Subject: Four-axis Cartesian robot for our catalogue

Hello,

We sell small automation equipment from a catalogue to workshops and laboratories. They load, sort and assemble small parts from pallets by hand. We want to offer them a ready-made four-axis Cartesian robot: three straight axes and one that turns the tool about the vertical. We expect to sell 400 a year. It is a middle-priced product.

It should cover 400 x 350 mm in plan and 150 mm in height, and turn the tool through 360 degrees. It carries 5 kg, gripper included, centred within 50 mm of the turning axis. Speeds are 1.2 m/s in plan, 0.6 m/s vertically and one turn a second. Each straight axis should repeat within 0.02 mm. Expect one shift a day at ten cycles a minute for five years, in clean, dry rooms and inside a guard.

The base may take a bench strip 160 mm wide and 850 mm long, lead plugs not counted. The guard stands right behind that strip. The other three sides of the work area stay free for pallets. Benches have M6 threads on a 50 mm grid, and buyers raise the base on a plinth to suit their gripper. Two people must be able to lift the robot, so 35 kg is the limit.

Our own controller cabinet drives it: 200 V, 450 W in all. Its leads end in two shell 17 circular plugs, 26 power poles with earth and 55 signal poles. Grippers have a 15 H7 bore, 18 mm deep, and an M6 draw screw. They need five signal lines, and we want ten more for sensors near the tool.

When power is cut, the load must stay up. Exposed metal must be earthed to IEC 60204-1.

Regards,
Product manager

---

## What the arm has to carry

I call the axis along the bench strip X, the one across the work area Y, the vertical one Z and the tool's turn R. Estimated moving masses with the 5 kg load are 23 kg on X, 12.5 kg on Y and 7.3 kg on Z.

The worst case is Y fully out, with the tool 521 mm from the X screw. The Y carriage and load give 12.5 × 9.81 × 0.52 = 64 N m. The arm itself adds about 16 N m, so X's guides take about 80 N m of tilt.

## One base, and an arm over the pallets

| Choice | Taken | Alternative | Why it loses |
|---|---|---|---|
| Support | arm held at one end | gantry | its second rail stands on a side that must stay free |
| Y motion | fixed arm, moving carriage | arm that slides through its support | pulled in, it sticks out 350 mm through the guard |
| X cables | carrier on the X cover | carrier beside the base | 136 + 52 = 188 mm, over the 160 mm strip |
| X and Y drive | ball screw | toothed belt | cheaper, but more elastic; at 180 N the screw stretches less than 0.005 mm |
| Z motor | beside the screw, with belt | in line on top | its centre rises from 84 to about 240 mm above the arm's middle |

The arm's frame stands on edge, so its 110 mm side resists the load. Its motor sits at the root.

## Speed against thrust

All motors turn at up to 3,600 rpm. A 20 mm lead then gives 1,200 mm/s; a 10 mm lead would need 7,200 rpm. Z has a 10 mm lead and reaches 600 mm/s. With 20 mm, its rated thrust would be 85 N against 7.3 × 9.81 = 72 N of weight, which leaves little to accelerate with.

| Axis | Motor | Needed | Rated, peak |
|---|---|---|---|
| X | 200 W, 0.637 N m | 23 kg to 1.2 m/s | 180, 540 N |
| Y | 100 W, 0.318 N m | 12.5 kg to 1.2 m/s | 90, 270 N |
| Z | 100 W with brake | 72 N plus acceleration | 170, 510 N |
| R | 50 W, 50:1 strain-wave gear | 3.5 N m | 3.5, 8.3 N m |

X's thrust is 2π × 0.637 / 0.020 × 0.9 = 180 N. That gives 7.8 m/s², so full speed comes after 92 mm, before friction and rotor inertia. With the load as a point, R needs 5 kg × 0.05² × 63 rad/s² = 0.8 N m to reach full speed in 0.1 s. X and Y at rated thrust accelerate the load with √(7.8² + 7.2²) = 10.6 m/s², which adds 5 × 0.05 × 10.6 = 2.7 N m. The gear limits R, as its motor could give 17 N m at peak. R's drive must therefore limit the current at 8.3 N m, and the controller's ramps must hold X to 7.8 m/s² and Y to 7.2 m/s². Both settings are still to be agreed for the cabinet. The motors add up to 450 W.

## Guides that are pulled upward

X's rails are 84 mm apart, with two blocks on each. The tilt puts 80 / 0.084 / 2 = 476 N on each block. Less its share of the weight, each far block is lifted with about 420 N. I therefore choose 15 mm guides rated 10 kN in all four directions.

At peak thrust the overhung mass also twists the carriage with about 190 N m. Over a block spacing of 59 mm and two rails, that is 1.6 kN sideways per block. The ramps cut that to 0.54 kN. With 0.53 kN from tilt and weight, and about 0.25 kN from the height of the moving mass, a block takes 1.3 kN. At a load factor of 1.5 its life is 50 × (10 / 1.95)³ = 6,700 km. Five years need 6 million cycles × 0.8 m = 4,800 km.

Y has two 12 mm rails, 74 mm apart. Z has one 24 mm wide rail, which keeps its frame to 60 mm.

## Keeping each screw in line

On X and Y, one drive block holds the screw's fixed bearing pair and the motor. Two dowels place it on the frame. In every dowel pair inside the robot, one pin enters a hole and the other a slot that points at it, so scatter in their spacing cannot bind them.

The slider is located by a shoulder against the guide blocks. The nut is then the only part left to align. Its seat is bored 0.5 mm over its body. It centres on the screw as the slider runs to both ends, and is tightened after that.

Two urethane bumpers stand at each end of X and Y. X at full speed brings ½ × 23 × 1.2² = 17 J, and the turning screw and rotor add about 3 J. I estimate that a pair takes 19 J, squeezed by 8 mm, so a hit at full speed with the full load is to be tested. The motor's peak push adds 540 N × 0.008 m = 4 J, so the pair is 5 J short and X's stops miss their need. Before release X needs larger bumpers, sized for all of this with a margin. Thicker ones would meet the nut's flange, so they must be longer, and the base with them; it has 80 mm to spare on the strip. Still to be worked out are their length, the new places of the drive, the home sensor and the X carrier's root, and the pull on the tail plate's two screws. Y brings at most 9 + 3 + 2 = 14 J, which its pairs take. Z's smaller bumpers must still be sized by the same sum.

## Holding Z without power

The brake holds the motor's rated torque, 0.32 N m. Through the 1:1 belt and the screw that is 2π × 0.318 / 0.010 = 200 N, against 72 N. Both pulleys are keyed.

## Pieces for 400 robots a year

| Pieces | Material | Process and what it asks |
|---|---|---|
| Frames, covers, sliders, drive blocks, cable riser, R cover | 6063-T6 | extruded: constant sections, with seats and notches milled |
| End plates, Z motor plate and lid | 6061-T6 | laser cut, with seats milled where needed |
| YZ plate, Z end blocks, R housings, bracket and lid | 6061-T6 | milled from plate |
| XY bracket | A356 | sand cast: draft, blends and stock on its seats |
| Caps, belt cover | ABS | injection moulded in two plates, no undercuts |
| Box trays and lids | DC01 | laser cut, bent, powder coated |
| Retainers, carrier arm | DC01 | laser cut, zinc plated |
| Nut bars | S235 | sawn, drilled, tapped |
| Spacers | 11SMnPb30 | turned; the R pair ground to one length |
| R shaft | stainless 303 | turned, then ground |
| Home-sensor boards | FR4 | two-layer circuit board |

The bracket straddles the X carrier on two legs and carries the arm on a ribbed wall. Casting makes legs, deck and wall one piece, so no joints lie in the most loaded corner.

Guides, screws, motors, gear, bearings, couplings, carriers and sockets are bought.

## Nine cables to a moving arm

Nine cables run through the X carrier in two rows, seven go on through Y's, and three reach the head. The smallest moving loop has a 30 mm radius, 7.5 times the diameter of its 4 mm cables. Sheet boxes join the carriers. Ten sensor lines end at two M8 sockets on the riser behind Z, and the tool's five at one on the head. Studs, bonds and toothed washers earth the frames, boxes and head through their coating.

## Assembly and service

1. Fit the rails and blocks to each frame. On X and Y, lower in the screw, slider, drive block and motor as one set.
2. Fit the end plates; the one at the tail steadies the screw. Run the slider to both ends, tighten the centred nut, then fit covers and caps.
3. Mount the base box, the bracket, the arm and its box, the YZ plate with riser, and Z with its box.
4. Bolt the head's bracket, with the lid, to Z. Build the head from its bearings upward, bolt it on, and slide its cover on from below.
5. Snap the carriers together, lay the cables and close the boxes. Each motor's leads are plugged in before its cover goes on.

With the tail cap and the cover's four screws off, the long X cover slides forward and bares the bench bolts. On X and Y, holes in the tail end plate lead to the grease nipples of the blocks nearest to it.

## Check against the brief

- **Travel:** met, 400 × 350 × 150 mm and 360 degrees.
- **Speed:** met by calculation, 1.2 and 0.6 m/s at 3,600 rpm; R's motor allows 432 degrees/s against 360. The X screw, about 12 mm thick at its root and 545 mm between bearings, stays safely clear of whirling up to about 6,000 rpm.
- **5 kg load:** to be tested. By the sums above, X's guides and the linear drives carry it, and R's gear does with the ramps of X and Y set to their rated thrust. The arm's sag is open, because its open channel resists twist poorly; it must be worked out before release.
- **Repeatability, 0.02 mm:** to be tested.
- **Five years' duty:** to be tested. Only the life of X's guides is worked out; the other guides, the screws, gear, belt and cables are still to follow.
- **Bench strip:** met. The base is 136 × 730 mm, and about 770 mm long with the X carrier's loop fully forward, on a strip of 160 × 850 mm.
- **Free sides and guard:** met; nothing passes 68 mm behind the X screw, and the strip ends at 80 mm.
- **Mass:** met by estimate, 28.5 of 35 kg.
- **Bench, gripper, supply and plugs:** met. The eight bolts fit the 50 mm grid, and the stub is 14.99 mm across and 20 mm long, so a gripper stays 2 mm clear of the head.
- **Signal lines:** met, five and ten.
- **Load held without power:** missed. The brake holds the load only while the belt is whole; a broken belt would part the brake from the screw and let the load fall. Before release the brake must move from the motor to the screw, where the same torque holds the same 200 N, and be tried there with the belt off, though Z may grow taller. Still to be worked out are its seat above the pulley, a longer screw end, its leads and a new belt cover: the present one reaches 17 mm in front of the screw's axis, and a brake as wide as the motor needs 20 mm. The model has neither this change nor X's larger bumpers yet: its brake is still on the motor, and its bumpers are still the small ones.
- **Earthing:** to be tested, from each exposed piece to the plug's earth. Only plain screws join the XY bracket, the YZ plate, the Z motor cover and several smaller pieces to earthed metal; where these don't conduct, toothed washers or bonds must be added.
- **Clean, dry rooms:** suitable, but the slots beside the covers are open, so dust and swarf can enter.
- **Cost:** not costed. Whether the price is a middle one needs quotes for 400 a year.

Other trade-offs remain. Z's foot passes 14 mm above the mounting face, so taller pallets need the plinth. R has no home sensor and is zeroed with two pins if it loses its count. The cover's tapped hole in the Z bearing block ends less than 2 mm from the bearing seat and must not be drilled deeper.

design.py (build123d, millimetres) builds the pieces and their assembly, and ends with product, the parts list, where each made piece names the folder of its shop programs. Its other words: bodies: what moves as one, the first standing still; joins: how the copies of a body hold; joints: a tree, each at 0 in the pose drawn; stops: copies that meet at the end of a range; loops: pins that close a linkage; couples: gears, screws, belts and cables; cables: drawn only; order: each copy with the way it comes from, and how far; show: about six seconds of the product at work; stands: false if it is held, hung or bolted down; mounted: what a wall, door or bench holds; carries: the load of its use; yearly: how many are made in a year; spec: the ratings, loads, sizes and flows of such a product; drives: what moves each axis; tools: tool points with their payload; tolerances: datums, sizes and fits that matter, by piece. Part 1 of 4:

FILE: design.py
"""Four-axis cantilever Cartesian robot: ball-screw modules X, Y and Z, and a rotary head R."""

import math
from collections import defaultdict
from dataclasses import dataclass, replace

from build123d import *


# In a module x runs across, y from the tail to the drive, and z from the base to the cover.
RIGHT, LEFT, AFT, FORE, UP, DOWN = (1, 0, 0), (-1, 0, 0), (0, 1, 0), (0, -1, 0), (0, 0, 1), (0, 0, -1)
SIDES = (-1, 1)
STANDING = (Align.CENTER, Align.CENTER, Align.MIN)
HANGING = (Align.CENTER, Align.CENTER, Align.MAX)

# ---------------------------------------------------------------- standard sizes
PITCH = {2.5: 0.45, 3: 0.5, 4: 0.7, 5: 0.8, 6: 1}
CLEARANCE = {2.5: 2.9, 3: 3.4, 4: 4.5, 5: 5.5, 6: 6.6}
COUNTERBORE = {3: (6, 3.5), 4: (8, 4.5), 5: (10, 5.5)}
CAP_HEAD = {2.5: (4.5, 2), 3: (5.5, 2.5), 4: (7, 3), 5: (8.5, 4), 6: (10, 5)}  # ISO 4762: head, key
BUTTON_HEAD = {3: (5.7, 1.65, 2), 4: (7.6, 2.2, 2.5)}  # ISO 7380: head, height, key
CLINCH = (4.2, 0.9, 6.3, 1.5)  # M3 clinch nut: shank, its length, body, its height
CIRCLIP = {6: (5.7, 0.7), 8: (7.6, 0.8)}  # DIN 471: groove, thickness
LOCKNUT = {8: (14, 6.5), 10: (16, 8), 17: (22, 7)}  # hexagon bearing locknuts: flats, height
KEY = (2, 1.2, 1)  # DIN 6885 A, for an 8 mm shaft: width and height, depth in the shaft, depth in the hub
DOWEL = (4, 12)  # ISO 2338, where no other size is named
DOWEL_SLOT = 1  # one dowel of each pair enters a slot, this much longer than wide
PILOT = 0.01  # a centring spigot under its H7 bore
NUT_FLOAT = 0.5  # a ball nut's seat over its body, so that the nut centres on its screw before it is tightened
SHIM = 0.5  # DIN 988, picked at assembly so that the outer rings of a bearing pair are clamped
JOURNAL = 0.005  # a k5 journal over the bore of its bearing
TIP_ROOM = 0.5  # under a screw in a guide block
LEAD_IN = 0.5
REAM_STOCK = 0.2
SEAT_STOCK = 0.5  # left on an extrusion where it is milled


@dataclass(frozen=True)
class Guide:
    """A profile rail and its blocks, to catalogue sizes"""
    name: str
    rail: tuple  # width, height, hole pitch, screw, screw length, counterbore depth
    block: tuple  # width, height over the rail's seat, length, steel length, gap under it
    holes: tuple  # across, along, screw, thread depth
    grams: tuple  # a block, a metre of rail


@dataclass(frozen=True)
class BallNut:
    """A flanged ball nut and its screw, ordered to these sizes"""
    shaft: float
    lead: float
    body: tuple  # diameter, length
    flange: tuple  # diameter, across flats, thickness
    circle: float
    screw: float
    grams: float


@dataclass(frozen=True)
class Motor:
    """An AC servo with absolute encoder, to catalogue sizes"""
    name: str
    size: float
    case: float
    flange: float
    shaft: tuple  # diameter, length
    pilot: tuple  # diameter, height
    circle: float
    screw: float
    torque: float
    grams: float
    brake: float = 0


@dataclass(frozen=True)
class Module:
    """One linear axis. Heights count from the underside of its frame."""
    name: str
    length: float
    width: float
    wall: float
    wall_top: float
    cover_half: float
    land: float  # top of the cover at its edges
    crown: float  # and in its middle
    floor: float
    ledge: float  # inner face of the rail ledges
    seat: float  # the rails lie on this
    rail_x: float
    axis: float  # height of the screw
    slider: float
    table: float  # top of the slider's two ribs
    stroke: float
    posed: float  # the slider's tail end, as it stands
    guide: Guide
    nut: BallNut
    motor: Motor
    table_x: float
    table_y: tuple
    table_screw: float
    dowel: tuple
    side_slot: float = 0
    base_slot: tuple = ()  # place, opening, lip, nut width, nut height, whole depth
    cells: tuple = ()
    ear: tuple = ()  # thickness, screw, screw length
    plate_screw: tuple = ()  # the end plates' screws: place, height, size, length
    plate_dowel: tuple = ()  # place, height
    magnet: tuple = (6, 3)
    cover_flat: float = 5
    cover_rib: float = 2
    cap_bulge: float = 0

    @property
    def deck(self):
        """Top of the guide blocks."""
        return self.seat + self.guide.block[1]

    @property
    def shoulder(self):
        return self.rail_x + self.guide.rail[0] / 2

    @property
    def datum(self):
        """The inner side of the right guide blocks, which the slider's shoulder lies against."""
        return abs(self.rail_x - self.guide.block[0] / 2)

    @property
    def first(self):
        """The slider's tail end at the start of its stroke."""
        return END_PLATE + STOP_GAP + OVERTRAVEL

    @property
    def drive_at(self):
        return self.first + self.stroke + self.slider + OVERTRAVEL + STOP_GAP

    @property
    def drive_length(self):
        return MOTOR_TIP + self.motor.shaft[1]

    @property
    def drive_top(self):
        return self.axis + max(self.motor.size / 2, SLIDER_TOP + 1)

    @property
    def leads_at(self):
        """Where the motor's leads leave the module."""
        return self.drive_at + self.drive_length + self.motor.case


GUIDE_15 = Guide("linear guide MSB15S, four ball rows, C 10 kN in all four directions", (15, 12.5, 60, 4, 14, 5.3), (34, 24, 57, 40, 4.5), (26, 26, 4, 6), (150, 1200))
GUIDE_12 = Guide("linear guide HSR12R, four ball rows", (12, 11, 40, 3, 12, 4.5), (27, 20, 45, 30, 3), (15, 15, 4, 4.5), (80, 830))
GUIDE_WIDE = Guide("linear guide MGW12C", (24, 8.5, 40, 4, 10, 4.5), (40, 14, 46, 31, 3.5), (28, 15, 3, 3.6), (71, 1490))
NUT_15 = BallNut(15, 20, (28, 46), (46, 30, 8), 37, 4, 190)
NUT_12 = BallNut(12, 10, (24, 30), (40, 26, 8), 32, 3, 110)
MOTOR_200 = Motor("AC servo motor 200 V 200 W", 60, 53.5, 7, (11, 30), (50, 3), 70, 5, 0.637, 800)
MOTOR_100 = Motor("AC servo motor 200 V 100 W", 40, 52.5, 5, (8, 25), (30, 2.5), 46, 4, 0.318, 400)
MOTOR_BRAKED = replace(MOTOR_100, name="AC servo motor 200 V 100 W with 24 V brake", brake=40.5)
MOTOR_50 = replace(MOTOR_100, name="AC servo motor 200 V 50 W, sealed shaft,", case=40.5, torque=0.159, grams=300)
ENCODER = 16
MOTOR_PLUG = (10, 12, 5.5)  # across, along, height
RATED_RPM = 3600

# ---------------------------------------------------------------- the three modules
X = Module(
    "X", length=704, width=136, wall=3.5, wall_top=75, cover_half=52, land=81, crown=85.5, side_slot=23, cap_bulge=12,
    floor=6, ledge=32, seat=27, rail_x=42, axis=39, guide=GUIDE_15, nut=NUT_15, motor=MOTOR_200, ear=(12, 5, 20),
    base_slot=(54, 6.5, 3, 10.5, 3.6, 9), cells=((35, 45.5, 3.5, 12), (49.5, 60.5, 12.5, 24)), plate_screw=(37.5, 20.5, 6, 25), plate_dowel=(45.5, 16),
    slider=116, table=88, stroke=400, posed=423, table_x=59, table_y=(28.5, 109), table_screw=6, dowel=(6, 16), cover_flat=17, cover_rib=3)
Y = Module(
    "Y", length=636, width=110, wall=3, wall_top=60, cover_half=42, land=67, crown=71, side_slot=17, cap_bulge=12,
    floor=5, ledge=26, seat=20, rail_x=37, axis=29, guide=GUIDE_12, nut=NUT_15, motor=MOTOR_100, ear=(10, 4, 16),
    base_slot=(41, 5.5, 2.5, 8.5, 4.4, 9), cells=((28.5, 34, 3, 10),), plate_screw=(31.5, 15, 5, 25), plate_dowel=(39.5, 14.5),
    slider=92, table=76, stroke=350, posed=269, table_x=49, table_y=(7, 85), table_screw=5, dowel=(5, 12), cover_flat=9)
Z = Module(
    "Z", length=298, width=60, wall=3, wall_top=42, cover_half=21, land=52, crown=54, side_slot=18,
    floor=9.5, ledge=21, seat=7, rail_x=0, axis=35, guide=GUIDE_WIDE, nut=NUT_12, motor=MOTOR_BRAKED, magnet=(10, 5), cover_rib=3,
    slider=111, table=57, stroke=150, posed=41, table_x=26, table_y=(12, 99), table_screw=4, dowel=(3, 8))

# Shared by X and Y
END_PLATE = 10
PLATE_NOTCH = (5.5, 5.5)  # an end plate's place in the frame: metal left at each side, corner radius
NIPPLE = (4.5, 11)  # a block's grease nipple: under the deck, its hole in the end plate
SLIDER_NOTCH = (34, 8)  # each end of a slider: half width, depth. It sinks the nut's flange and takes the bumpers
BUFFER = (15, 18, 4, 8)  # the large bumpers, two at each end: diameter, length, stud, its length
BUFFER_AT = (24, 19.5)  # beside and over the screw
STOP_GAP = BUFFER[1] - SLIDER_NOTCH[1]  # from the slider's end to the plate or the drive block, as the bumpers touch
OVERTRAVEL = 3
SHOULDER = 2.5  # height of the rails' reference edge
DATUM_LIP, DATUM_ROOM = 4, 0.5  # a slider's reference edge: its height, and the room at the other side
SIDE_SLOT = (3.3, 1.6, 6, 2.4)  # T-slot for DIN 562 M3 nuts: opening, lip, width, depth
SLIDER_TOP = 26  # over the screw
NUT_BOSS = (21.5, 18)  # half width, depth under the screw
BLOCK_SCREW = 12
RIB_RELIEF = 9  # width of the notch in a slider's rib over each outer block screw
FIXED_BEARING = (10, 26, 8)  # 7000, angular contact
TAIL_BEARING = (8, 22, 7)  # 608
TAIL_AT = 3
DRIVE_VOID, DRIVE_ROOM = 21, 29
DRIVE_LIP = 3
EAR_DOWEL_IN = 1  # a drive block's dowels stand this far inside the rails' lines
DRIVE_WINDOW = (24, 20, 7)  # width, metal left at the bearing end, at the motor end
RETAINER = (34, 3, 24)  # square, thickness, hole spacing
BEARING_SPACER = (FIXED_BEARING[0] + 0.1, 14.5, 4)
COUPLING = (26, 28, 29)  # diameter, length, from the drive block's face
COUPLING_RELIEF = 14  # the bore between its hubs, where it flexes clear of both shafts
CLAMP = (9, 4, 3)  # a clamp screw: off the axis, from the end, seat over the slit
STUB = (8, 11)  # the screw's end in the coupling
MOTOR_TIP = 41  # from the drive block's face
SEAT_POSITION = 0.04  # the zone for the axes of a drive block's bearing seat and motor pilot, from its ears and dowel holes
BASE_HOLES = (25, (60, 210, 360, 510))
BASE_DOWELS = (135, 435)
GROMMET = (24, 20, 28, 4.5)  # hole, bore, flange, grip
Y_GROMMET_UP = 38
FRAME_EARTH = 14  # the frame's earth screw, behind the motor's flange
BOARD = (25, 40, 13, 1.6)  # width, ahead of its holes, behind them, thickness
BOARD_HOLES, BOARD_SENSOR, BOARD_AT, WASHER = 16, 36, 9, 0.5

# Covers and caps
COVER = 2
COVER_LAND, COVER_LIP, COVER_SCREW_IN = 13, 3.5, 6
COVER_CREASE = (0.9, 0.7)
COVER_JOINT = X.drive_at + X.drive_length / 2  # the X cover parts over the drive block
COVER_GAP, COVER_POST_IN = 0.5, 6.5  # the joint's gap, and the posts on each side of it
POST = (5.5, X.land - COVER - X.seat - X.ear[0], 6)  # hexagon spacer M3: flats, length, thread
CAP_EDGE, CAP_WALL, CAP_TAB, CAP_PROUD, CAP_SCREW_IN = 5.5, 2.2, 11, 1, 10
CAP_NOTCH = 0.3  # round a T-slot's channel
WELL = (7, 2.5)  # a moulded screw recess: diameter, floor
DRAFT = 1.5

# Z module
Z_FOOT, Z_HEAD, Z_PLATE = 24, 15, 6
Z_TOP = Z_FOOT + Z.length  # where the bearing block begins
Z_MOTOR_AT = Z_TOP + Z_HEAD
Z_BELOW = 5
Z_OVERTRAVEL = 2
Z_PORTS = (25.5, (8, 30))  # screws in the frame's ends
Z_END_DOWELS = (17, 5)  # in the frame's ends
Z_GROOVE = (2.5, 0.8)  # along each side of the frame: width, depth
Z_LIP = 2  # the slider's reference edge
Z_COVER_SCREWS = (11, 331)
Z_BEARING = (8, 19, 6)  # 719/8, angular contact
Z_TAIL_BEARING = (6, 19, 6)  # 626
Z_TAIL_AT = 17
Z_VOID = 14
Z_BLOCKS = (23, 70)
Z_BLOCK_SCREW = 25
BUMPER = (8, 10, 3, 6)  # diameter, length, stud, its length
Z_BUMPERS = (16, 42, Z.axis)  # beside the screw; height at the foot, at the top
Z_BOARD, Z_MAGNET, Z_EARTH = (220, 30), 28.5, 188
Z_PLATE_SCREWS = ((15, 14), (17, 42))
PULLEY_SPACER = (Z_BEARING[0] + 0.1, 11.5, 8)
PULLEY = (24, 3, 12, 27)  # 3GT: teeth, pitch, width, flange
PULLEY_HUB = (18, 5)  # on the motor's pulley
SCREW_KEY, MOTOR_KEY = (10, PULLEY_SPACER[2] + PULLEY[2] / 2), (14, 17)  # length, middle over the motor's flange
PULLEY_R = PULLEY[0] * PULLEY[1] / math.tau - 0.38  # the pitch line lies in the belt
BELT = (198, 9, 1.2)
BELT_CENTRES = (BELT[0] - PULLEY[0] * PULLEY[1]) / 2
Z_MOTOR_Z = 28
Z_MOTOR_X = math.sqrt(BELT_CENTRES**2 - (Z.axis - Z_MOTOR_Z) ** 2)
TENSION = 2  # the motor's travel in its slots
MOTOR_NUT, MOTOR_WASHER = (7, 2.2), (4.3, 9, 0.8)  # DIN 562 M4, ISO 7089 M4
SHROUD = (32, 94, 4, 52)  # the motor cover's section: left, right, back, front
SHROUD_LENGTH, SHROUD_WALL, SHROUD_LID = 157, 1.8, 3
SHROUD_GROOVES = (66, 22)
SHROUD_PORTS = [(x, z) for x in (SHROUD[0] + 5, SHROUD[1] - 5) for z in (SHROUD[2] + 5, SHROUD[3] - 5)]
BOOT = (20, 15, 29, 11)  # hole, bore, dome, height
BOOT_AT = (73, 26)
BELT_COVER = 24
BELT_COVER_WELLS = ((0, 13), (85, Z_MOTOR_Z))

# ---------------------------------------------------------------- where the modules stand
Y_TIP, Y_BACK, Y_MID = 590, 505, 212
Y_TOP = Y_MID + Y.width / 2
ARM = Y_TIP - Y.posed - Y.slider / 2  # Z and R stand here
YZ_PLATE = 12
Z_BACK = Y_BACK - Y.table - YZ_PLATE
Z_LOW = 14

# XY bracket, from the middle of its feet's front edge
BRACKET_AT = 430
BRACKET_DECK = (-68, 190, 111, 48, 13)  # left, right, depth, underside, thickness
BRACKET_LEG = (47, 60)
BRACKET_BOSS = 8.5
BRACKET_SEAT = Y_BACK - BRACKET_AT
BRACKET_REST = Y_MID - Y.width / 2 - X.table - 0.5  # the arm rests on the pads only until it is on its dowels
BRACKET_STEP = (96, 4)  # the deck's front stands back where the YZ plate passes: from, depth
BRACKET_WALL = (-46, 184, 14, 175)  # left, right, thickness at its foot, top
BRACKET_STRIPS = (-15, 105, 168)
BRACKET_RIBS = (-33, 30, 136)
BRACKET_PADS = ((-42, 4), (75, 4), (140, 17))  # place, front end; the last stops behind the Y slider's path
BRACKET_PAD = (13, 48)
BRACKET_DOWELS, BRACKET_DOWEL_DEPTH = BRACKET_STRIPS[::2], 7.5
NUT_BAR = (8, 4, Y_TIP - BRACKET_STRIPS[-1] - 8, Y.length - END_PLATE)  # in the Y frame's base slots: width, thickness, from, to
BRACKET_GRIP = (59.5, 9)  # under the heads of the M6 and the M5
BRACKET_GATE = (100, 32, 2)  # the flat where the runner is dressed off: middle, width, depth
CAST_STOCK, CAST_BLEND, CAST_DRAFT = 2, 3, 1.1

# YZ plate, in the Z module's frame
YZ_SIZE = (100, 124, 281, 350, -28)  # width, bottom, shoulder, top, left edge above the shoulder
YZ_SCREWS = (131, 271)
YZ_DOWELS = ((-Z_PORTS[0], 155), (Z_PORTS[0], 225))

# Cable riser behind the YZ plate
RISER = (-31, 23, 73, 44)  # left, right, depth, height
RISER_WALL, RISER_FRONT = 3, 15
RISER_FIN = (-58, 5, 4)
RISER_SCREWS = ((-19, 13), (10, 34))
RISER_PORTS = [(x, y) for x in (RISER[0] + 5, RISER[1] - 5) for y in (20, RISER[2] - 5)]
RISER_OUTLET = (40, 17, 18)
USER_SOCKETS = (57, (10, 30))
RISER_AT = (ARM, Z_BACK + YZ_PLATE, Z_LOW + YZ_SIZE[3] - RISER[3])

# Rotary head, from the middle of its underside
R_SIZE, R_HEIGHT, R_WALL = 56, 200, 2
R_HALF = 25.8
R_SPINE = (22, 33, 40, 31)  # half width, its back, the wings' back, their half width
R_AT = (ARM, Z_BACK - Z.table - R_SPINE[2], Z_LOW + Z.posed)
R_STUB, R_STUB_D, R_FLAT = 20, 14.99, (1, 14)  # 15 h7, for a tool with a 15 H7 bore
R_TOOL_SCREW = (6, 10)  # draws the tool up against the stub's end
R_ZERO = (3, 3, 20)  # setting pins: diameter, the shaft's under the housing, the housing's ahead of the axis
R_LID = (3, 8)
R_LID_SCREWS, R_LID_SCREWS_DOWN = 12, 3.5
R_EARTH = 160
R_FRONT_SCREW = 12
R_PLUG = (24, 22, 16)  # square, height, thread
R_TOOL_SOCKET = (-19, 19)  # behind the cable's loop
R_BEARING = (17, 30, 7)  # 71903, angular contact
R_BEARINGS_AT = (8, 24)
R_RELIEF = (15.5, 6.5, 2)  # behind the locknut's thread: diameter, from, width
R_SEAL = (20, 30, 5)  # DIN 3760
O_RING = (1, 0.75, 1.4)  # cord, and its groove's depth and width
R_BASE, R_CASE, R_ADAPTER = 35, 26, 22
R_BOLTS, R_TIES = (18.5, (6, 19)), 21
R_DOWELS = ((-11, 5), (11, 29))
R_HEAD = (R_SEAL[0], 13)  # the output shaft's head
R_SPLINE = (40, 28, 7, 35, 4)  # size 11 strain-wave gear: outside, teeth, width, bolt circle, seat depth
R_CUP = (20, 3, 12, 6)  # its flexspline: length, boss, bolt circle, pilot
R_RATIO = 50
R_ARM = (-58, 12, 16, 3)  # the carrier's arm: left, right, height, thickness
R_ARM_LEG = (27, 25)  # under the carrier, for the cables' clamp: width, length
R_ARM_SCREWS = (-12, 4)


# ---------------------------------------------------------------- cable carriers and boxes
@dataclass(frozen=True)
class Carrier:
    pitch: float
    height: float
    width: float
    plate: float
    bar: tuple  # length, thickness
    bend: float  # degrees a link
    end: float  # from an end's pivot to its back


@dataclass(frozen=True)
class Case:
    """A sheet box: a tray with end walls and tabs, under a lid that is bent like a U."""
    length: float
    width: float
    height: float
    tabs: tuple  # side, middle, width, height, height of the lid's screw


BIG = Carrier(45, 32, 52, 2.5, (22, 3), 53, 33)
SMALL = Carrier(30, 18, 24, 1.7, (14, 2), 61, 30)
CARRIER_WINDOW = (40, 16, 3)
CARRIER_FLANGE = 3
ROOT_SCREWS = [(s * 16, 22) for s in SIDES]
HEAD_SCREWS = [(s * 14, t * 13) for s in SIDES for t in SIDES]
FOOT_SCREWS = (7, 4)  # a small end's screws: from its back, off its middle
X_RADIUS, Y_RADIUS, Z_RADIUS = (57, 102), 52, 30  # the X loop opens as the carriage nears it
RUN = BIG.height / 2 + 0.1  # a lower run's pivots over what it lies on
X_HEAD_UP = 296
Z_CARRIER_X, Z_CARRIER_ENDS = 231, (380, 260)
CABLE_CLAMP = (25, 10, 14, 19)  # at each end of the Z carrier: width, length, height, between its screws
Z_CLAMPS = [end - SMALL.end - CABLE_CLAMP[1] / 2 - 6 for end in Z_CARRIER_ENDS]

SHEET, BEND, RELIEF, TAB_SCREW = 1.5, 1.5, 1.5, 11
BASE_BOX = Case(110, 84, 50, tuple((s, 0, 30, 18, TAB_SCREW) for s in SIDES))
ARM_BOX = Case(162, 58, 54, ((1, -50, 20, 18, TAB_SCREW), (1, 50, 20, 18, TAB_SCREW), (-1, -41, BIG.width + 4, 51, 0)))
Z_BOX = Case(87, 64, 52, tuple((s, 31, 14, 28, 22) for s in SIDES) + ((1, -25, 14, 28, 22),))
BASE_BOX_AT = (0, X.length - BASE_BOX.length / 2, X.crown)
ARM_BOX_AT = (41, 475, Y_TOP)
Z_BOX_AT = (ARM + 1.5, ARM_BOX_AT[1], Z_LOW + YZ_SIZE[3])
ARM_FRONT, ARM_END = ARM_BOX_AT[1] - ARM_BOX.width / 2, ARM_BOX_AT[0] + ARM_BOX.length / 2
BASE_BOX_SCREWS = [(s * 14, y) for s in SIDES for y in (606, 654)] + [(0, 697)]
DROP = (ARM - 14, ARM_BOX_AT[1])  # the cables go down into the riser here
ARM_BOX_SCREWS = ((-28, 495), (105, 495), (38, 454))  # two into the Y frame's ledge, one through its wall
SOCKET, SOCKET_BARREL = (25, 33.3, 27, 20, 26), 30.2  # circular panel socket, shell 17: back, flange, holes, off the middle, over the floor
POWER, BRAKED, SLIM, BOND, TAIL = 5, 6, 4, 3, 2.5  # the cables' diameters
# Each cable's diameter, its place on the socket's back (across, up), and its lanes in the X and the Y carrier
HARNESS = {"earth": (BOND, None, 17.5, 458.5), "R power": (SLIM, (27, 3), 14, 463.5), "Z power": (BRAKED, (21, 7), 9.5, 470), "Y power": (POWER, (14, 5), 4.5, None),
           "Y encoder": (SLIM, (-12.5, 5), 0, None), "Z encoder": (SLIM, (-17.5, 8), -4.5, 476.5), "R encoder": (SLIM, (-22.5, 7), -8.5, 481.5),
           "user": (SLIM, (-24, -2), -12.5, 486.5), "tool": (SLIM, (-27.5, 4), -16.5, 491.5)}
X_ROWS = {name: 2.5 * (-1) ** k for k, name in enumerate(HARNESS)}  # the X carrier takes them in two rows
Z_LANES = {"R power": 5, "R encoder": 0, "tool": -5}
EARTH_AT, TAG = (33, 25), 0.8  # the earth stud, beside the carrier's root
ARM_STUD, Z_STUD = (70, HARNESS["earth"][3]), (244.5, Z_BOX_AT[1])  # earth studs in the floors of the other two boxes


# ---------------------------------------------------------------- modelling helpers
@dataclass(frozen=True)
class Holes:
    """Like holes in one face. kind: through, clinch, stud, tap, tap through, ream, ream through, jig ream, slot, slot through, flat or seat."""
    name: str
    kind: str
    d: float
    depth: float
    spots: list
    out: tuple
    sink: tuple = None  # counterbore: diameter, depth
    pitch: float = 0
    way: tuple = None  # along a slot

    @property
    def lead(self):
        return self.pitch or PITCH[self.d]


def named(*groups):
    return {g.name: g for g in groups}


def hole_and_slot(name, kind, d, depth, spots, out):
    """For two dowels: a reamed hole places the piece, and a slot that points at that hole squares it."""
    first, second = spots
    way = tuple((Vector(second) - Vector(first)).normalized())
    return Holes(name, kind, d, depth, [first], out), Holes(name + " slot", kind.replace("ream", "slot"), d, depth, [second], out, way=way)


def oblong(width):
    with BuildSketch() as sketch:
        SlotCenterToCenter(DOWEL_SLOT, width)
    return sketch.sketch


def facing(point, out, side=None):
    """A place at point whose z looks along out."""
    return Location(Plane(origin=point, z_dir=out, x_dir=side or (AFT if abs(out[0]) > 0.9 else RIGHT)))


def drill(groups):
    """Cuts holes into the part being built. A thread stands at its major diameter, with the tap drill two pitches deeper."""
    for g in groups.values():
        if g.way:
            mouth = Plane(origin=g.spots[0], x_dir=g.way, z_dir=g.out)
            extrude(mouth * oblong(g.d), -g.depth, mode=Mode.SUBTRACT)
            extrude(mouth.offset(-LEAD_IN) * oblong(g.d), LEAD_IN, taper=-45, mode=Mode.SUBTRACT)
            continue
        with Locations(*[facing(p, g.out) for p in g.spots]):
            Cylinder(g.d / 2, g.depth, align=HANGING, mode=Mode.SUBTRACT)
            if g.kind == "tap":
                Cylinder((g.d - g.lead) / 2, g.depth + 2 * g.lead, align=HANGING, mode=Mode.SUBTRACT)
            if g.kind == "ream":
                Cylinder((g.d - REAM_STOCK) / 2, g.depth + 1, align=HANGING, mode=Mode.SUBTRACT)
            if g.kind == "jig ream":
                with Locations((0, 0, -g.depth)):
                    Cone(0, (g.d - REAM_STOCK) / 2, 0.3 * (g.d - REAM_STOCK), align=HANGING, mode=Mode.SUBTRACT)
            if g.kind == "seat" or "ream" in g.kind:
                Cone(g.d / 2, g.d / 2 + LEAD_IN, LEAD_IN, align=HANGING, mode=Mode.SUBTRACT)
            if g.sink:
                Cylinder(g.sink[0] / 2, g.sink[1], align=HANGING, mode=Mode.SUBTRACT)


def figure(points):
    """A sketch through corners (x, y) or (x, y, radius)."""
    if sum(a[0] * b[1] - b[0] * a[1] for a, b in zip(points, [*points[1:], points[0]])) < 0:
        points = points[::-1]
    with BuildSketch() as sketch:
        Polygon(*[p[:2] for p in points], align=None)
        for x, y, radius in (p for p in points if len(p) == 3):
            fillet(sketch.vertices().sort_by_distance((x, y, 0))[0], radius)
    return sketch.sketch


def halves(right, left):
    """A sketch from the corners of two halves, each listed as a right half, from the bottom to the top."""
    return figure([*right, *[(-p[0], *p[1:]) for p in reversed(left) if p[0]]])


def symmetric(half):
    return halves(half, half)


def window(x0, x1, y0, y1, radius=0, mode=Mode.ADD):
    """A rectangle between two corners, in the sketch being built."""
    with Locations(((x0 + x1) / 2, (y0 + y1) / 2)):
        if radius:
            RectangleRounded(abs(x1 - x0), abs(y1 - y0), radius, mode=mode)
        else:
            Rectangle(abs(x1 - x0), abs(y1 - y0), mode=mode)


def panel(x0, x1, y0, y1, radius=0):
    with BuildSketch() as sketch:
        window(x0, x1, y0, y1, radius)
    return sketch.sketch


def slab(x0, x1, y0, y1, z0, z1, mode=Mode.ADD):
    """A box between two corners, in the part being built."""
    with Locations(((x0 + x1) / 2, (y0 + y1) / 2, (z0 + z1) / 2)):
        Box(abs(x1 - x0), abs(y1 - y0), abs(z1 - z0), mode=mode)


def along(section, start, end, taper=0, mode=Mode.ADD):
    """Extrudes a section of a module from y = start to y = end."""
    extrude(Plane.XZ.offset(-start) * section, abs(end - start), dir=AFT if end > start else FORE, taper=taper, mode=mode)


def rising(section, start, end, taper=0, mode=Mode.ADD):
    """Extrudes a plan from z = start to z = end."""
    extrude(Plane.XY.offset(start) * section, abs(end - start), dir=UP if end > start else DOWN, taper=taper, mode=mode)


def turned(profile, mode=Mode.ADD):
    """Revolves corners (radius, z) about the z axis."""
    revolve(Plane.XZ * figure(profile), Axis.Z, mode=mode)


def rod(d, z0, z1, mode=Mode.ADD):
    with Locations((0, 0, z0)):
        Cylinder(d / 2, z1 - z0, align=STANDING, mode=mode)


def sleeve(bore, outside, length, edge=0):
    with BuildPart() as part:
        rod(outside, 0, length)
        if edge:
            chamfer(part.edges().filter_by(GeomType.CIRCLE), edge)
        rod(bore, 0, length, Mode.SUBTRACT)
    return part.part


def corners(half):
    return [(s * half, t * half) for s in SIDES for t in SIDES]


def circle_of(diameter, angles):
    return [(diameter / 2 * math.cos(math.radians(a)), diameter / 2 * math.sin(math.radians(a))) for a in angles]


# ---------------------------------------------------------------- hole patterns that two pieces share
def rail_span(m):
    return (Z_FOOT + 1, Z_TOP - 1) if m is Z else (END_PLATE + 2, m.drive_at - 2)


def rail_pattern(m):
    """A rail's screws, from its tail end."""
    start, end = rail_span(m)
    pitch = m.guide.rail[2]
    gaps = int((end - start - 20) // pitch)
    return [(end - start - gaps * pitch) / 2 + k * pitch for k in range(gaps + 1)]


def rail_lines(m):
    return sorted({s * m.rail_x for s in SIDES})


def block_centres(m):
    half = m.guide.block[2] / 2
    return Z_BLOCKS if m is Z else (half, m.slider - half)


def nut_pattern(nut):
    return circle_of(nut.circle, (30, 150, 210, 330))


def motor_pattern(motor):
    return circle_of(motor.circle, (45, 135, 225, 315) if motor.size > 50 else (45, 225))


def ear_pattern(m):
    return [(x, y) for x in rail_lines(m) for y in (12, m.drive_length - 12)]


def ear_dowels(m):
    return [(s * (m.rail_x - EAR_DOWEL_IN), m.drive_length / 2) for s in SIDES]


def cover_posts(*sides):
    """The posts under the X cover's joint, on its tail side (-1) or its motor side (1)."""
    return [(s * (X.cover_half - COVER_SCREW_IN), COVER_JOINT + side * COVER_POST_IN) for side in sides for s in SIDES]


def pair(x, z, y):
    """Two places in a module's section, left and right."""
    return [(s * x, y, z) for s in SIDES]


def buffer_pattern(m, y):
    return pair(BUFFER_AT[0], m.axis + BUFFER_AT[1], y)


def table_pattern(m):
    return [(s * m.table_x, y) for s in SIDES for y in m.table_y]


def dowel_pattern(m):
    return [(s * m.table_x, m.slider / 2) for s in SIDES]


def end_places(m):
    return END_PLATE / 2, m.length - END_PLATE / 2


def earth_spot(m):
    """Where a frame has its own earth screw."""
    return (Z.width / 2, Z_EARTH, Z_PORTS[1][1]) if m is Z else (m.rail_x, m.drive_at + m.drive_length + FRAME_EARTH, m.seat)


def cap_pattern(m):
    return [(s * (m.width / 2 - CAP_SCREW_IN), m.axis + 2) for s in SIDES]


def clamp_pattern(y, z):
    """A cable clamp's screws, from the middle of the Z module."""
    return [(Z_CARRIER_X - ARM + s * CABLE_CLAMP[3] / 2, y, z) for s in SIDES]


def z_ports():
    return [(s * Z_PORTS[0], z) for s in SIDES for z in Z_PORTS[1]]


def z_plate_pattern():
    return [(s * x, z) for s in SIDES for x, z in Z_PLATE_SCREWS]


# ---------------------------------------------------------------- X and Y modules: made pieces
def frame_section(m, stock=0):
    """An open channel with two hollow rail ledges, and T-slots in its base and its sides."""
    half, inner, edge = m.width / 2, m.width / 2 - m.wall, m.seat + SHOULDER
    place, opening, lip, nut_width, nut_height, depth = m.base_slot
    outline = symmetric([(half, 0, 1), (half, m.wall_top, 1.5), (inner, m.wall_top, 0.8), (inner, edge, 1), (m.shoulder - stock, edge),
                         (m.shoulder - stock, m.seat + stock), (m.ledge, m.seat + stock), (m.ledge, m.floor, 2)])
    with BuildSketch() as sketch:
        add(outline)
        for s in SIDES:
            window(s * (place - opening / 2), s * (place + opening / 2), 0, depth, mode=Mode.SUBTRACT)
            window(s * (place - nut_width / 2), s * (place + nut_width / 2), lip, lip + nut_height, 0.4, Mode.SUBTRACT)
            mouth, skin, wide, deep = SIDE_SLOT
            window(s * half, s * (half - skin), m.side_slot - mouth / 2, m.side_slot + mouth / 2, mode=Mode.SUBTRACT)
            window(s * (half - skin), s * (half - skin - deep), m.side_slot - wide / 2, m.side_slot + wide / 2, 0.4, Mode.SUBTRACT)
            for x0, x1, z0, z1 in m.cells:
                window(s * x0, s * x1, z0, z1, 1.5, Mode.SUBTRACT)
    return sketch.sketch


def frame_holes(m):
    _, height, _, screw, length, sunk = m.guide.rail
    thickness, ear_screw, ear_length = m.ear
    x, z, plate_screw, plate_length = m.plate_screw
    box = [(m.width / 2, Y_TIP - x, Y_BACK - y) for x, y in ARM_BOX_SCREWS]
    own = [Holes("bench bolts", "through", CLEARANCE[6], m.floor, [(s * BASE_HOLES[0], y, m.floor) for s in SIDES for y in BASE_HOLES[1]], UP),
           Holes("bench dowels", "ream through", 5, m.floor, [(0, y, m.floor) for y in BASE_DOWELS], UP)] if m is X else [
           *hole_and_slot("bracket dowel", "ream through", m.dowel[0], m.floor, [(0, Y_TIP - x, 0) for x in BRACKET_DOWELS], DOWN),
           Holes("arm box", "tap", 3, 7.3, box[:2], RIGHT), Holes("arm box, front", "tap through", 3, m.wall, box[2:], RIGHT),
           Holes("motor leads", "through", GROMMET[0], m.wall, [(m.width / 2, m.leads_at, Y_GROMMET_UP)], RIGHT)]
    return named(
        Holes("rails", "tap", screw, length - height + sunk + 1.2, [(x, rail_span(m)[0] + y, m.seat) for x in rail_lines(m) for y in rail_pattern(m)], UP),
        Holes("drive block", "tap", ear_screw, ear_length - thickness + 1.5, [(x, m.drive_at + y, m.seat) for x, y in ear_pattern(m)], UP),
        *hole_and_slot("drive dowel", "ream", DOWEL[0], DOWEL[1] / 2 + 0.5, [(x, m.drive_at + y, m.seat) for x, y in ear_dowels(m)], UP),
        Holes("tail plate", "tap", plate_screw, plate_length - END_PLATE + 1.5, pair(x, z, END_PLATE), FORE),
        Holes("tail dowels", "jig ream", DOWEL[0], DOWEL[1] / 2 + 1, pair(*m.plate_dowel, END_PLATE), FORE),
        Holes("motor end plate", "tap", plate_screw, plate_length - END_PLATE + 1.5, pair(x, z, m.length - END_PLATE), AFT),
        Holes("earth", "tap", 4, 7.8, [earth_spot(m)], UP),
        *own)


def frame(m):
    """Notched at both ends, so that the end plates are bolted to its ledges along the axis"""
    half, radius = m.width / 2 - PLATE_NOTCH[0], PLATE_NOTCH[1]
    with BuildPart() as part:
        along(frame_section(m), 0, m.length)
        for y in (0, m.length):
            rising(panel(-half, half, y - END_PLATE, y + END_PLATE, radius), 0, m.wall_top, mode=Mode.SUBTRACT)
        drill(frame_holes(m))
    return part.part


def nut_bar_holes():
    _, thickness, _, end = NUT_BAR
    return named(Holes("arm bolts", "tap through", 5, thickness, [(0, Y_TIP - x, 0) for x in BRACKET_STRIPS], DOWN),
                 Holes("set screw", "tap through", 4, thickness, [(0, end - 8, 0)], DOWN))


def make_nut_bar():
    """Pushed in flush with the frame's notch and locked there by its set screw"""
    width, thickness, start, end = NUT_BAR
    with BuildPart() as part:
        slab(-width / 2, width / 2, start, end, 0, thickness)
        drill(nut_bar_holes())
    return part.part


def cover_section(m):
    """A crowned strip with a crease down its middle, flat lands for its screws, and a lip at each edge."""
    half, under = m.cover_half, m.land - COVER
    if m is Z:
        return symmetric([(m.cover_flat, m.crown - m.cover_rib), (half, under, 0.5), (half, m.land, 1), (m.cover_flat, m.crown, 15)])
    return symmetric([(m.cover_flat - 1, m.crown - m.cover_rib), (half - COVER_LAND, under), (half - COVER, under), (half - COVER, m.land - COVER_LIP, 0.5),
                      (half, m.land - COVER_LIP, 0.5), (half, m.land, 2), (half - COVER_LAND, m.land, 25), (m.cover_flat + 2, m.crown, 50),
                      (COVER_CREASE[0], m.crown), (0, m.crown - COVER_CREASE[1])])


def cover_span(m):
    return 0, {X: COVER_JOINT - COVER_GAP / 2, Y: Y.length, Z: Z_MOTOR_AT}[m]


MOTOR_COVER_SPAN = (COVER_JOINT + COVER_GAP / 2, X.length)


def land_screws(m, ends, posts=()):
    spots = [(s * (m.cover_half - COVER_SCREW_IN), y) for s in SIDES for y in ends] + [*posts]
    return Holes("screws", "through", CLEARANCE[3], COVER, [(x, y, m.land) for x, y in spots], UP)


def cover_holes(m):
    if m is Z:
        return named(Holes("screws", "through", CLEARANCE[3], m.cover_rib, [(0, y, m.crown) for y in Z_COVER_SCREWS], UP))
    return named(land_screws(X, end_places(X)[:1], cover_posts(-1)) if m is X else land_screws(m, end_places(m)))


def motor_cover_holes():
    return named(land_screws(X, end_places(X)[1:], cover_posts(1)),
                 Holes("base box", "tap through", 3, X.cover_rib, [(x, y, X.crown) for x, y in BASE_BOX_SCREWS], UP),
                 Holes("motor leads", "through", GROMMET[0], X.cover_rib, [(0, X.leads_at, X.crown)], UP))


def cover(m):
    """On X it carries nothing: with the tail cap off it slides out forward, for bolting down and greasing."""
    with BuildPart() as part:
        along(cover_section(m), *cover_span(m))
        drill(cover_holes(m))
    return part.part


def make_x_motor_cover():
    """Stays in place under the base box"""
    with BuildPart() as part:
        along(cover_section(X), *MOTOR_COVER_SPAN)
        drill(motor_cover_holes())
    return part.part


def ribs(m, stock):
    """The corners of a slider's right rib, which rises through the slot beside the cover."""
    neck, inner = m.width / 2 - m.wall - 1, m.cover_half + 1
    return [(neck, m.wall_top + 1, 0.5), (m.width / 2, m.wall_top + 1, 0.5), (m.width / 2, m.table + stock), (inner, m.table + stock)]


def slider_section(m, stock=0):
    """A plate on the guide blocks, the nut's boss under it and two ribs over it. Its right shoulder squares it to the blocks"""
    boss, low, top, neck = NUT_BOSS[0], m.axis - NUT_BOSS[1], m.axis + SLIDER_TOP, m.width / 2 - m.wall - 1

    def half(edge):
        return [(boss, low, 6), (boss, m.deck - DATUM_LIP), (edge + stock, m.deck - DATUM_LIP), (edge + stock, m.deck - stock), (neck, m.deck - stock),
                *ribs(m, stock), (m.cover_half + 1, top, 1)]

    outline = halves(half(m.datum), half(m.datum - DATUM_ROOM))
    with BuildSketch() as sketch:
        add(outline)
        with Locations((0, m.axis)):
            Circle(m.nut.body[0] / 2 - 0.4, mode=Mode.SUBTRACT)
    return sketch.sketch


def table_holes(m, depth):
    return [Holes("table", "tap", m.table_screw, depth, [(x, y, m.table) for x, y in table_pattern(m)], UP),
            Holes("dowels", "ream", m.dowel[0], m.dowel[1] / 2, [(x, y, m.table) for x, y in dowel_pattern(m)], UP)]


def slider_holes(m):
    across, lengthwise, screw, thread = m.guide.holes
    top, seat = m.axis + SLIDER_TOP, m.deck + BLOCK_SCREW - thread + TIP_ROOM

    def row(name, x):
        spots = [(s * x, y + t * lengthwise / 2, top) for s in SIDES for y in block_centres(m) for t in SIDES]
        return Holes(name, "through", CLEARANCE[screw], top - m.deck, spots, UP, (COUNTERBORE[screw][0], top - seat))

    return named(
        row("inner block screws", m.rail_x - across / 2), row("outer block screws", m.rail_x + across / 2), *table_holes(m, 12.5),
        Holes("magnet", "flat", m.magnet[0] + 0.1, m.magnet[1], [(0, m.slider + OVERTRAVEL + STOP_GAP + BOARD_AT - BOARD_SENSOR, top)], UP),
        Holes("nut seat", "seat", m.nut.body[0] + NUT_FLOAT, m.nut.body[1] + 1, [(0, SLIDER_NOTCH[1], m.axis)], FORE),
        Holes("nut screws", "tap", m.nut.screw, 10, [(x, SLIDER_NOTCH[1], m.axis + z) for x, z in nut_pattern(m.nut)], FORE))


def slider(m):
    """Its ribs are notched down to the plate over the outer block screws, whose holes start there on one level"""
    (half, depth), holes = SLIDER_NOTCH, slider_holes(m)
    with BuildSketch() as reliefs:
        for x, y, _ in (p for p in holes["outer block screws"].spots if p[0] > 0):
            SlotCenterPoint((0, y), (x, y), RIB_RELIEF)
    with BuildPart() as part:
        along(slider_section(m), 0, m.slider)
        for y in (0, m.slider):
            slab(-half, half, y - depth, y + depth, 0, m.table, Mode.SUBTRACT)
        rising(reliefs.sketch, m.axis + SLIDER_TOP, m.table, mode=Mode.SUBTRACT)
        drill(holes)
    return part.part


def drive_section(m, stock=0):
    """A square housing between the ledges, with an ear on each of them."""
    half, ear, upper = max(m.motor.size / 2, 22), m.shoulder - 0.2, BUFFER_AT[0] + BUFFER[0] / 2
    outline = symmetric([(half, m.axis - half, 2), (half, m.seat + 1), (half + 2, m.seat + 1), (half + 2, m.seat - stock), (ear, m.seat - stock),
                         (ear, m.seat + m.ear[0], 1), (upper, m.seat + m.ear[0], 1), (upper, m.drive_top, 1)])
    with BuildSketch() as sketch:
        add(outline)
        with Locations((0, m.axis)):
            Circle(DRIVE_VOID / 2, mode=Mode.SUBTRACT)
    return sketch.sketch


def drive_window(m):
    """The key reaches the coupling's screws through this: its outline and its floor."""
    width, front, back = DRIVE_WINDOW
    return (-width / 2, width / 2, front, m.drive_length - back, 4.5), m.axis + 7


def drive_holes(m):
    back, pair = m.drive_length, 2 * FIXED_BEARING[2] + SHIM
    return named(
        Holes("bearing seat", "seat", FIXED_BEARING[1], pair, [(0, 0, m.axis)], FORE),
        Holes("retainer", "tap", 3, 8, [(x, 0, m.axis + z) for x, z in corners(RETAINER[2] / 2)], FORE),
        Holes("bumpers", "tap", BUFFER[2], BUFFER[3] + 1.2, buffer_pattern(m, 0), FORE),
        Holes("coupling room", "flat", DRIVE_ROOM, back - pair - DRIVE_LIP, [(0, back, m.axis)], AFT),
        Holes("motor pilot", "seat", m.motor.pilot[0], m.motor.pilot[1] + 1, [(0, back, m.axis)], AFT),
        Holes("motor", "tap", m.motor.screw, 2 * m.motor.screw + 0.5, [(x, back, m.axis - z) for x, z in motor_pattern(m.motor)], AFT),
        Holes("ears", "through", CLEARANCE[m.ear[1]], m.ear[0], [(x, y, m.seat + m.ear[0]) for x, y in ear_pattern(m)], UP),
        Holes("dowels", "ream through", DOWEL[0], m.ear[0], [(x, y, m.seat) for x, y in ear_dowels(m)], DOWN),
        Holes("board", "tap", 3, 7, [(s * BOARD_HOLES / 2, BOARD_AT, m.drive_top) for s in SIDES], UP),
        *[Holes("cover posts", "tap", 3, POST[2] + 1, [(x, y - m.drive_at, m.seat + m.ear[0]) for x, y in cover_posts(*SIDES)], UP)] * (m is X))


def drive_block(m):
    outline, floor = drive_window(m)
    with BuildPart() as part:
        along(drive_section(m), 0, m.drive_length)
        rising(panel(*outline), floor, m.drive_top, mode=Mode.SUBTRACT)
        drill(drive_holes(m))
    return part.part


def end_plate_outline(m, stock=0):
    """It fills the frame's notch, and leaves the base slots open."""
    inner, wing, neck = m.width / 2 - m.wall - 0.5, m.seat + SHOULDER + 1.5, m.cover_half - COVER - 0.5
    place, _, _, nut_width, _, depth = m.base_slot
    heel, toe = place - nut_width / 2 - 0.5, m.width / 2 - sum(PLATE_NOTCH) - 0.5
    return symmetric([(heel, 0.5, 1), (heel, depth - 1, 1), (toe, depth - 1, 1), (toe, wing, 1), (inner, wing, 1),
                      (inner, m.wall_top - 12, 2), (neck, m.wall_top - 7, 6), (neck, m.land - COVER + stock)])


def end_plate_holes(m):
    x, z, screw, _ = m.plate_screw
    return named(
        Holes("bearing seat", "seat", TAIL_BEARING[1], END_PLATE, [(0, END_PLATE, m.axis)], AFT),
        Holes("frame", "through", CLEARANCE[screw], END_PLATE, pair(x, z, END_PLATE), AFT),
        *hole_and_slot("dowel", "ream", DOWEL[0], DOWEL[1] / 2 + 0.5, pair(*m.plate_dowel, END_PLATE), AFT),
        Holes("bumpers", "tap through", BUFFER[2], END_PLATE, buffer_pattern(m, END_PLATE), AFT),
        Holes("cap", "tap through", 3, END_PLATE, [(x, END_PLATE, z) for x, z in cap_pattern(m)], AFT),
        Holes("nipples", "through", NIPPLE[1], END_PLATE, pair(m.rail_x, m.deck - NIPPLE[0], END_PLATE), AFT),
        Holes("cover", "tap", 3, 7, pair(m.cover_half - COVER_SCREW_IN, m.land - COVER, END_PLATE / 2), UP))


def end_plate(m):
    """Closes the frame at either end and carries cover and cap; at the tail it is dowelled and holds the floating bearing and the bumpers"""
    with BuildPart() as part:
        along(end_plate_outline(m), 0, END_PLATE)
        drill(end_plate_holes(m))
    return part.part


def retainer_holes():
    return named(Holes("shaft", "through", DRIVE_VOID, RETAINER[1], [(0, 0, RETAINER[1])], UP),
                 Holes("screws", "through", CLEARANCE[3], RETAINER[1], [(x, y, RETAINER[1]) for x, y in corners(RETAINER[2] / 2)], UP))


def make_bearing_retainer():
    half = RETAINER[0] / 2
    with BuildPart() as part:
        rising(panel(-half, half, -half, half, 4), 0, RETAINER[1])
        drill(retainer_holes())
    return part.part


def make_bearing_spacer():
    return sleeve(*BEARING_SPACER)


# ---------------------------------------------------------------- mouldings
def cap_outline(m, inset=0):
    half, top = m.width / 2 - inset, m.land + CAP_PROUD - inset
    return symmetric([(half, inset, 3.5 - inset), (half, m.wall_top + 3 - inset * 0.8, 3.5 - inset), (m.cover_half - 4, top, 12), (m.cover_flat + 2, top + m.crown - m.land, 60)])


def cap_form(m, inset=0):
    """The cap's outside, or the room in it: bowed across its width, and notched where nuts enter the T-slots."""
    rise = m.cap_bulge - CAP_EDGE
    bow = (m.width**2 / 4 + rise**2) / (2 * rise)
    (place, _, lip, nut_width, nut_height, _), (_, skin, wide, deep), room = m.base_slot, SIDE_SLOT, CAP_NOTCH + inset
    with BuildPart() as part:
        along(cap_outline(m, inset), 0, -m.cap_bulge - 1, DRAFT)
        with Locations((0, bow - m.cap_bulge, 0)):
            Cylinder(bow - inset, 4 * m.crown, rotation=(0, 0, 90), mode=Mode.INTERSECT)
        face = part.faces().filter_by(GeomType.CYLINDER).sort_by(SortBy.AREA)[-1]
        fillet(face.edges(), 2.8 - inset)
        for s in SIDES:
            notches = (panel(s * (place - nut_width / 2 - room), s * (place + nut_width / 2 + room), -5, lip + nut_height + room, 1),
                       panel(s * (m.width / 2 - skin - deep - room), s * (m.width / 2 + 5), m.side_slot - wide / 2 - room, m.side_slot + wide / 2 + room, 1))
            for notch in notches:
                along(notch, 1, -m.cap_bulge - 1, -DRAFT, Mode.SUBTRACT)
    return part.part


def wells(spots, out, height, wall=0):
    """Cuts screw recesses into the moulding being built or, with a wall, their bosses out of its room."""
    radius, lean = WELL[0] / 2 + wall, height * math.tan(math.radians(1))
    with Locations(*[facing(p, out) for p in spots]):
        with Locations((0, 0, 0 if wall else WELL[1])):
            Cone(radius, radius + lean, height, align=STANDING, mode=Mode.SUBTRACT)
        if not wall:
            Cone(CLEARANCE[3] / 2, CLEARANCE[3] / 2 + 0.05, WELL[1], align=STANDING, mode=Mode.SUBTRACT)


def cap_halves(m):
    """The cap's body before it is hollowed, and the room that hollows it."""
    spots = [(x, 0, z) for x, z in cap_pattern(m)]
    with BuildPart() as body:
        add(cap_form(m))
        wells(spots, FORE, m.cap_bulge)
    with BuildPart() as room:
        add(cap_form(m, CAP_WALL))
        wells(spots, FORE, m.cap_bulge, 1.8)
    return body.part, room.part


def cap(m):
    """A bowed navy cap. Two tabs reach into the slots beside the cover."""
    body, room = cap_halves(m)
    outer, inner = Vector(m.width / 2, m.wall_top + 3), Vector(m.cover_half - 4, m.land + CAP_PROUD)
    edge = [outer + (inner - outer) * (run / (outer.X - inner.X)) for run in (2.4, m.width / 2 - m.cover_half - 0.4)]
    with BuildPart() as tabs:
        along(figure([(p.X, p.Y - 0.25) for p in edge] + [(p.X, p.Y - CAP_WALL) for p in edge[::-1]]), 0, CAP_TAB, 1)
        mirror(about=Plane.YZ)
    with BuildPart() as part:
        add(body)
        add(room, mode=Mode.SUBTRACT)
        add(tabs.part)
    return part.part


def z_top_outline(inset=0):
    _, right, back, front = SHROUD
    return panel(-Z.width / 2 + inset, right - inset, back + inset, front - inset, 3.5 - inset)


def belt_cover_halves():
    spots = [(x, 0, z) for x, z in BELT_COVER_WELLS]
    with BuildPart() as body:
        along(z_top_outline(), 0, BELT_COVER, 1)
        fillet(body.faces().sort_by(Axis.Y)[-1].edges(), 2.8)
        wells(spots, AFT, BELT_COVER)
    with BuildPart() as room:
        along(z_top_outline(COVER), 0, BELT_COVER - COVER, 1)
        fillet(room.faces().sort_by(Axis.Y)[-1].edges(), 0.8)
        wells(spots, AFT, BELT_COVER, 1.5)
    return body.part, room.part


def make_belt_cover():
    body, room = belt_cover_halves()
    with BuildPart() as part:
        add(body)
        add(room, mode=Mode.SUBTRACT)
    return part.part

# ---------------------------------------------------------------- Z module: made pieces
def z_frame_section(stock=0):
    """A channel with the rail sunk in its floor, against the right shoulder; ledges and beads in its walls take the end screws."""
    half, inner, bead, shoulder = Z.width / 2, Z.width / 2 - Z.wall, Z_PORTS[1][1], Z.shoulder - stock
    low, high, bottom = Z.side_slot - Z_GROOVE[0] / 2, Z.side_slot + Z_GROOVE[0] / 2, half - Z_GROOVE[1]

    def side(edge):
        return [(half, 0, 1.5), (half, low), (bottom, low, 0.4), (bottom, high, 0.4), (half, high), (half, Z.wall_top, 1), (inner, Z.wall_top, 0.5),
                (inner, bead + 4, 0.5), (Z.ledge + 1, bead + 4, 2), (Z.ledge + 1, bead - 4, 2), (inner, bead - 4, 1), (inner, 14, 1),
                (Z.ledge, 14, 1), (Z.ledge, Z.floor, 1), (edge, Z.floor), (edge, Z.seat + stock)]

    return halves(side(shoulder), side(shoulder + DATUM_ROOM))


def z_frame_holes():
    return named(
        Holes("rail", "tap through", Z.guide.rail[3], Z.seat, [(0, rail_span(Z)[0] + y, Z.seat) for y in rail_pattern(Z)], UP),
        Holes("foot block", "tap", 3, 10.5, [(x, Z_FOOT, z) for x, z in z_ports()], FORE),
        Holes("bearing block", "tap", 3, 10.5, [(x, Z_TOP, z) for x, z in z_ports()], AFT),
        Holes("foot dowels", "ream", Z.dowel[0], Z.dowel[1] / 2, pair(*Z_END_DOWELS, Z_FOOT), FORE),
        Holes("top dowels", "ream", Z.dowel[0], Z.dowel[1] / 2, pair(*Z_END_DOWELS, Z_TOP), AFT),
        Holes("plate screws", "tap", 4, 9.7, [(s * Z_PORTS[0], y, 0) for s in SIDES for y in YZ_SCREWS], DOWN),
        *hole_and_slot("plate dowel", "ream", DOWEL[0], DOWEL[1] / 2 + 1, [(x, y, 0) for x, y in YZ_DOWELS], DOWN),
        Holes("board", "tap through", 3, Z.wall, [(Z.width / 2, Z_BOARD[0], Z_BOARD[1] + s * BOARD_HOLES / 2) for s in SIDES], RIGHT),
        Holes("earth", "tap through", 4, Z.width / 2 - Z.ledge - 1, [earth_spot(Z)], RIGHT))


def make_z_frame():
    with BuildPart() as part:
        along(z_frame_section(), Z_FOOT, Z_TOP)
        drill(z_frame_holes())
    return part.part


def z_slider_section(stock=0):
    """A lip under its right side squares it to the guide blocks"""
    neck, waist, top = Z.width / 2 - Z.wall - 1, Z_PORTS[1][1] + 5.5, Z.land - COVER - 1
    side = [(Z.ledge, waist, 0.5), (neck, waist, 0.5), *ribs(Z, stock), (Z.cover_half + 1, top, 0.5)]
    lip = [(Z.datum - stock, Z.deck - stock), (Z.datum - stock, Z.deck - Z_LIP), (Z.ledge, Z.deck - Z_LIP)]
    outline = halves(lip + side, [(Z.ledge, Z.deck - stock), *side])
    with BuildSketch() as sketch:
        add(outline)
        with Locations((0, Z.axis)):
            Circle(Z_VOID / 2, mode=Mode.SUBTRACT)
    return sketch.sketch


def z_slider_holes():
    across, lengthwise, screw, thread = Z.guide.holes
    top, seat = Z.land - COVER - 1, Z.deck + Z_BLOCK_SCREW - thread + TIP_ROOM
    home = Z_BOARD[0] + BOARD_SENSOR - (Z.posed - Z_BELOW + Z.stroke)
    spots = [(s * across / 2, y + t * lengthwise / 2, top) for s in SIDES for y in Z_BLOCKS for t in SIDES]
    return named(
        Holes("block screws", "through", CLEARANCE[screw], top - Z.deck, spots, UP, (COUNTERBORE[screw][0], top - seat)), *table_holes(Z, 8.2),
        Holes("magnet", "flat", Z.magnet[0] + 0.1, Z.magnet[1], [(Z.ledge, home, Z_MAGNET)], RIGHT),
        Holes("nut seat", "seat", Z.nut.body[0] + NUT_FLOAT, Z.nut.body[1] + 0.5, [(0, Z.slider, Z.axis)], AFT),
        Holes("nut screws", "tap", Z.nut.screw, 8.5, [(x, Z.slider, Z.axis + z) for x, z in nut_pattern(Z.nut)], AFT))


def make_z_slider():
    with BuildPart() as part:
        along(z_slider_section(), 0, Z.slider)
        drill(z_slider_holes())
    return part.part


def z_block_outline():
    """The whole section of the Z module, up to the underside of its cover."""
    return symmetric([(Z.width / 2, 0, 1.5), (Z.width / 2, Z.wall_top + 3, 3), (Z.cover_half + 0.5, Z.land - COVER - 0.2), (Z.cover_flat - 0.5, Z.crown - Z.cover_rib)])


def z_foot_holes():
    return named(
        Holes("bearing seat", "seat", Z_TAIL_BEARING[1], 11, [(0, Z_FOOT, Z.axis)], AFT),
        Holes("bumpers", "tap", BUMPER[2], BUMPER[3] + 1, pair(*Z_BUMPERS[:2], Z_FOOT), AFT),
        *hole_and_slot("dowel", "ream", Z.dowel[0], Z.dowel[1] / 2 + 0.5, pair(*Z_END_DOWELS, Z_FOOT), AFT),
        Holes("frame", "through", CLEARANCE[3], Z_FOOT, [(x, 0, z) for x, z in z_ports()], FORE, (COUNTERBORE[3][0], 7.5)),
        Holes("cover", "tap", 3, 5, [(0, Z_COVER_SCREWS[0], Z.crown - Z.cover_rib)], UP))
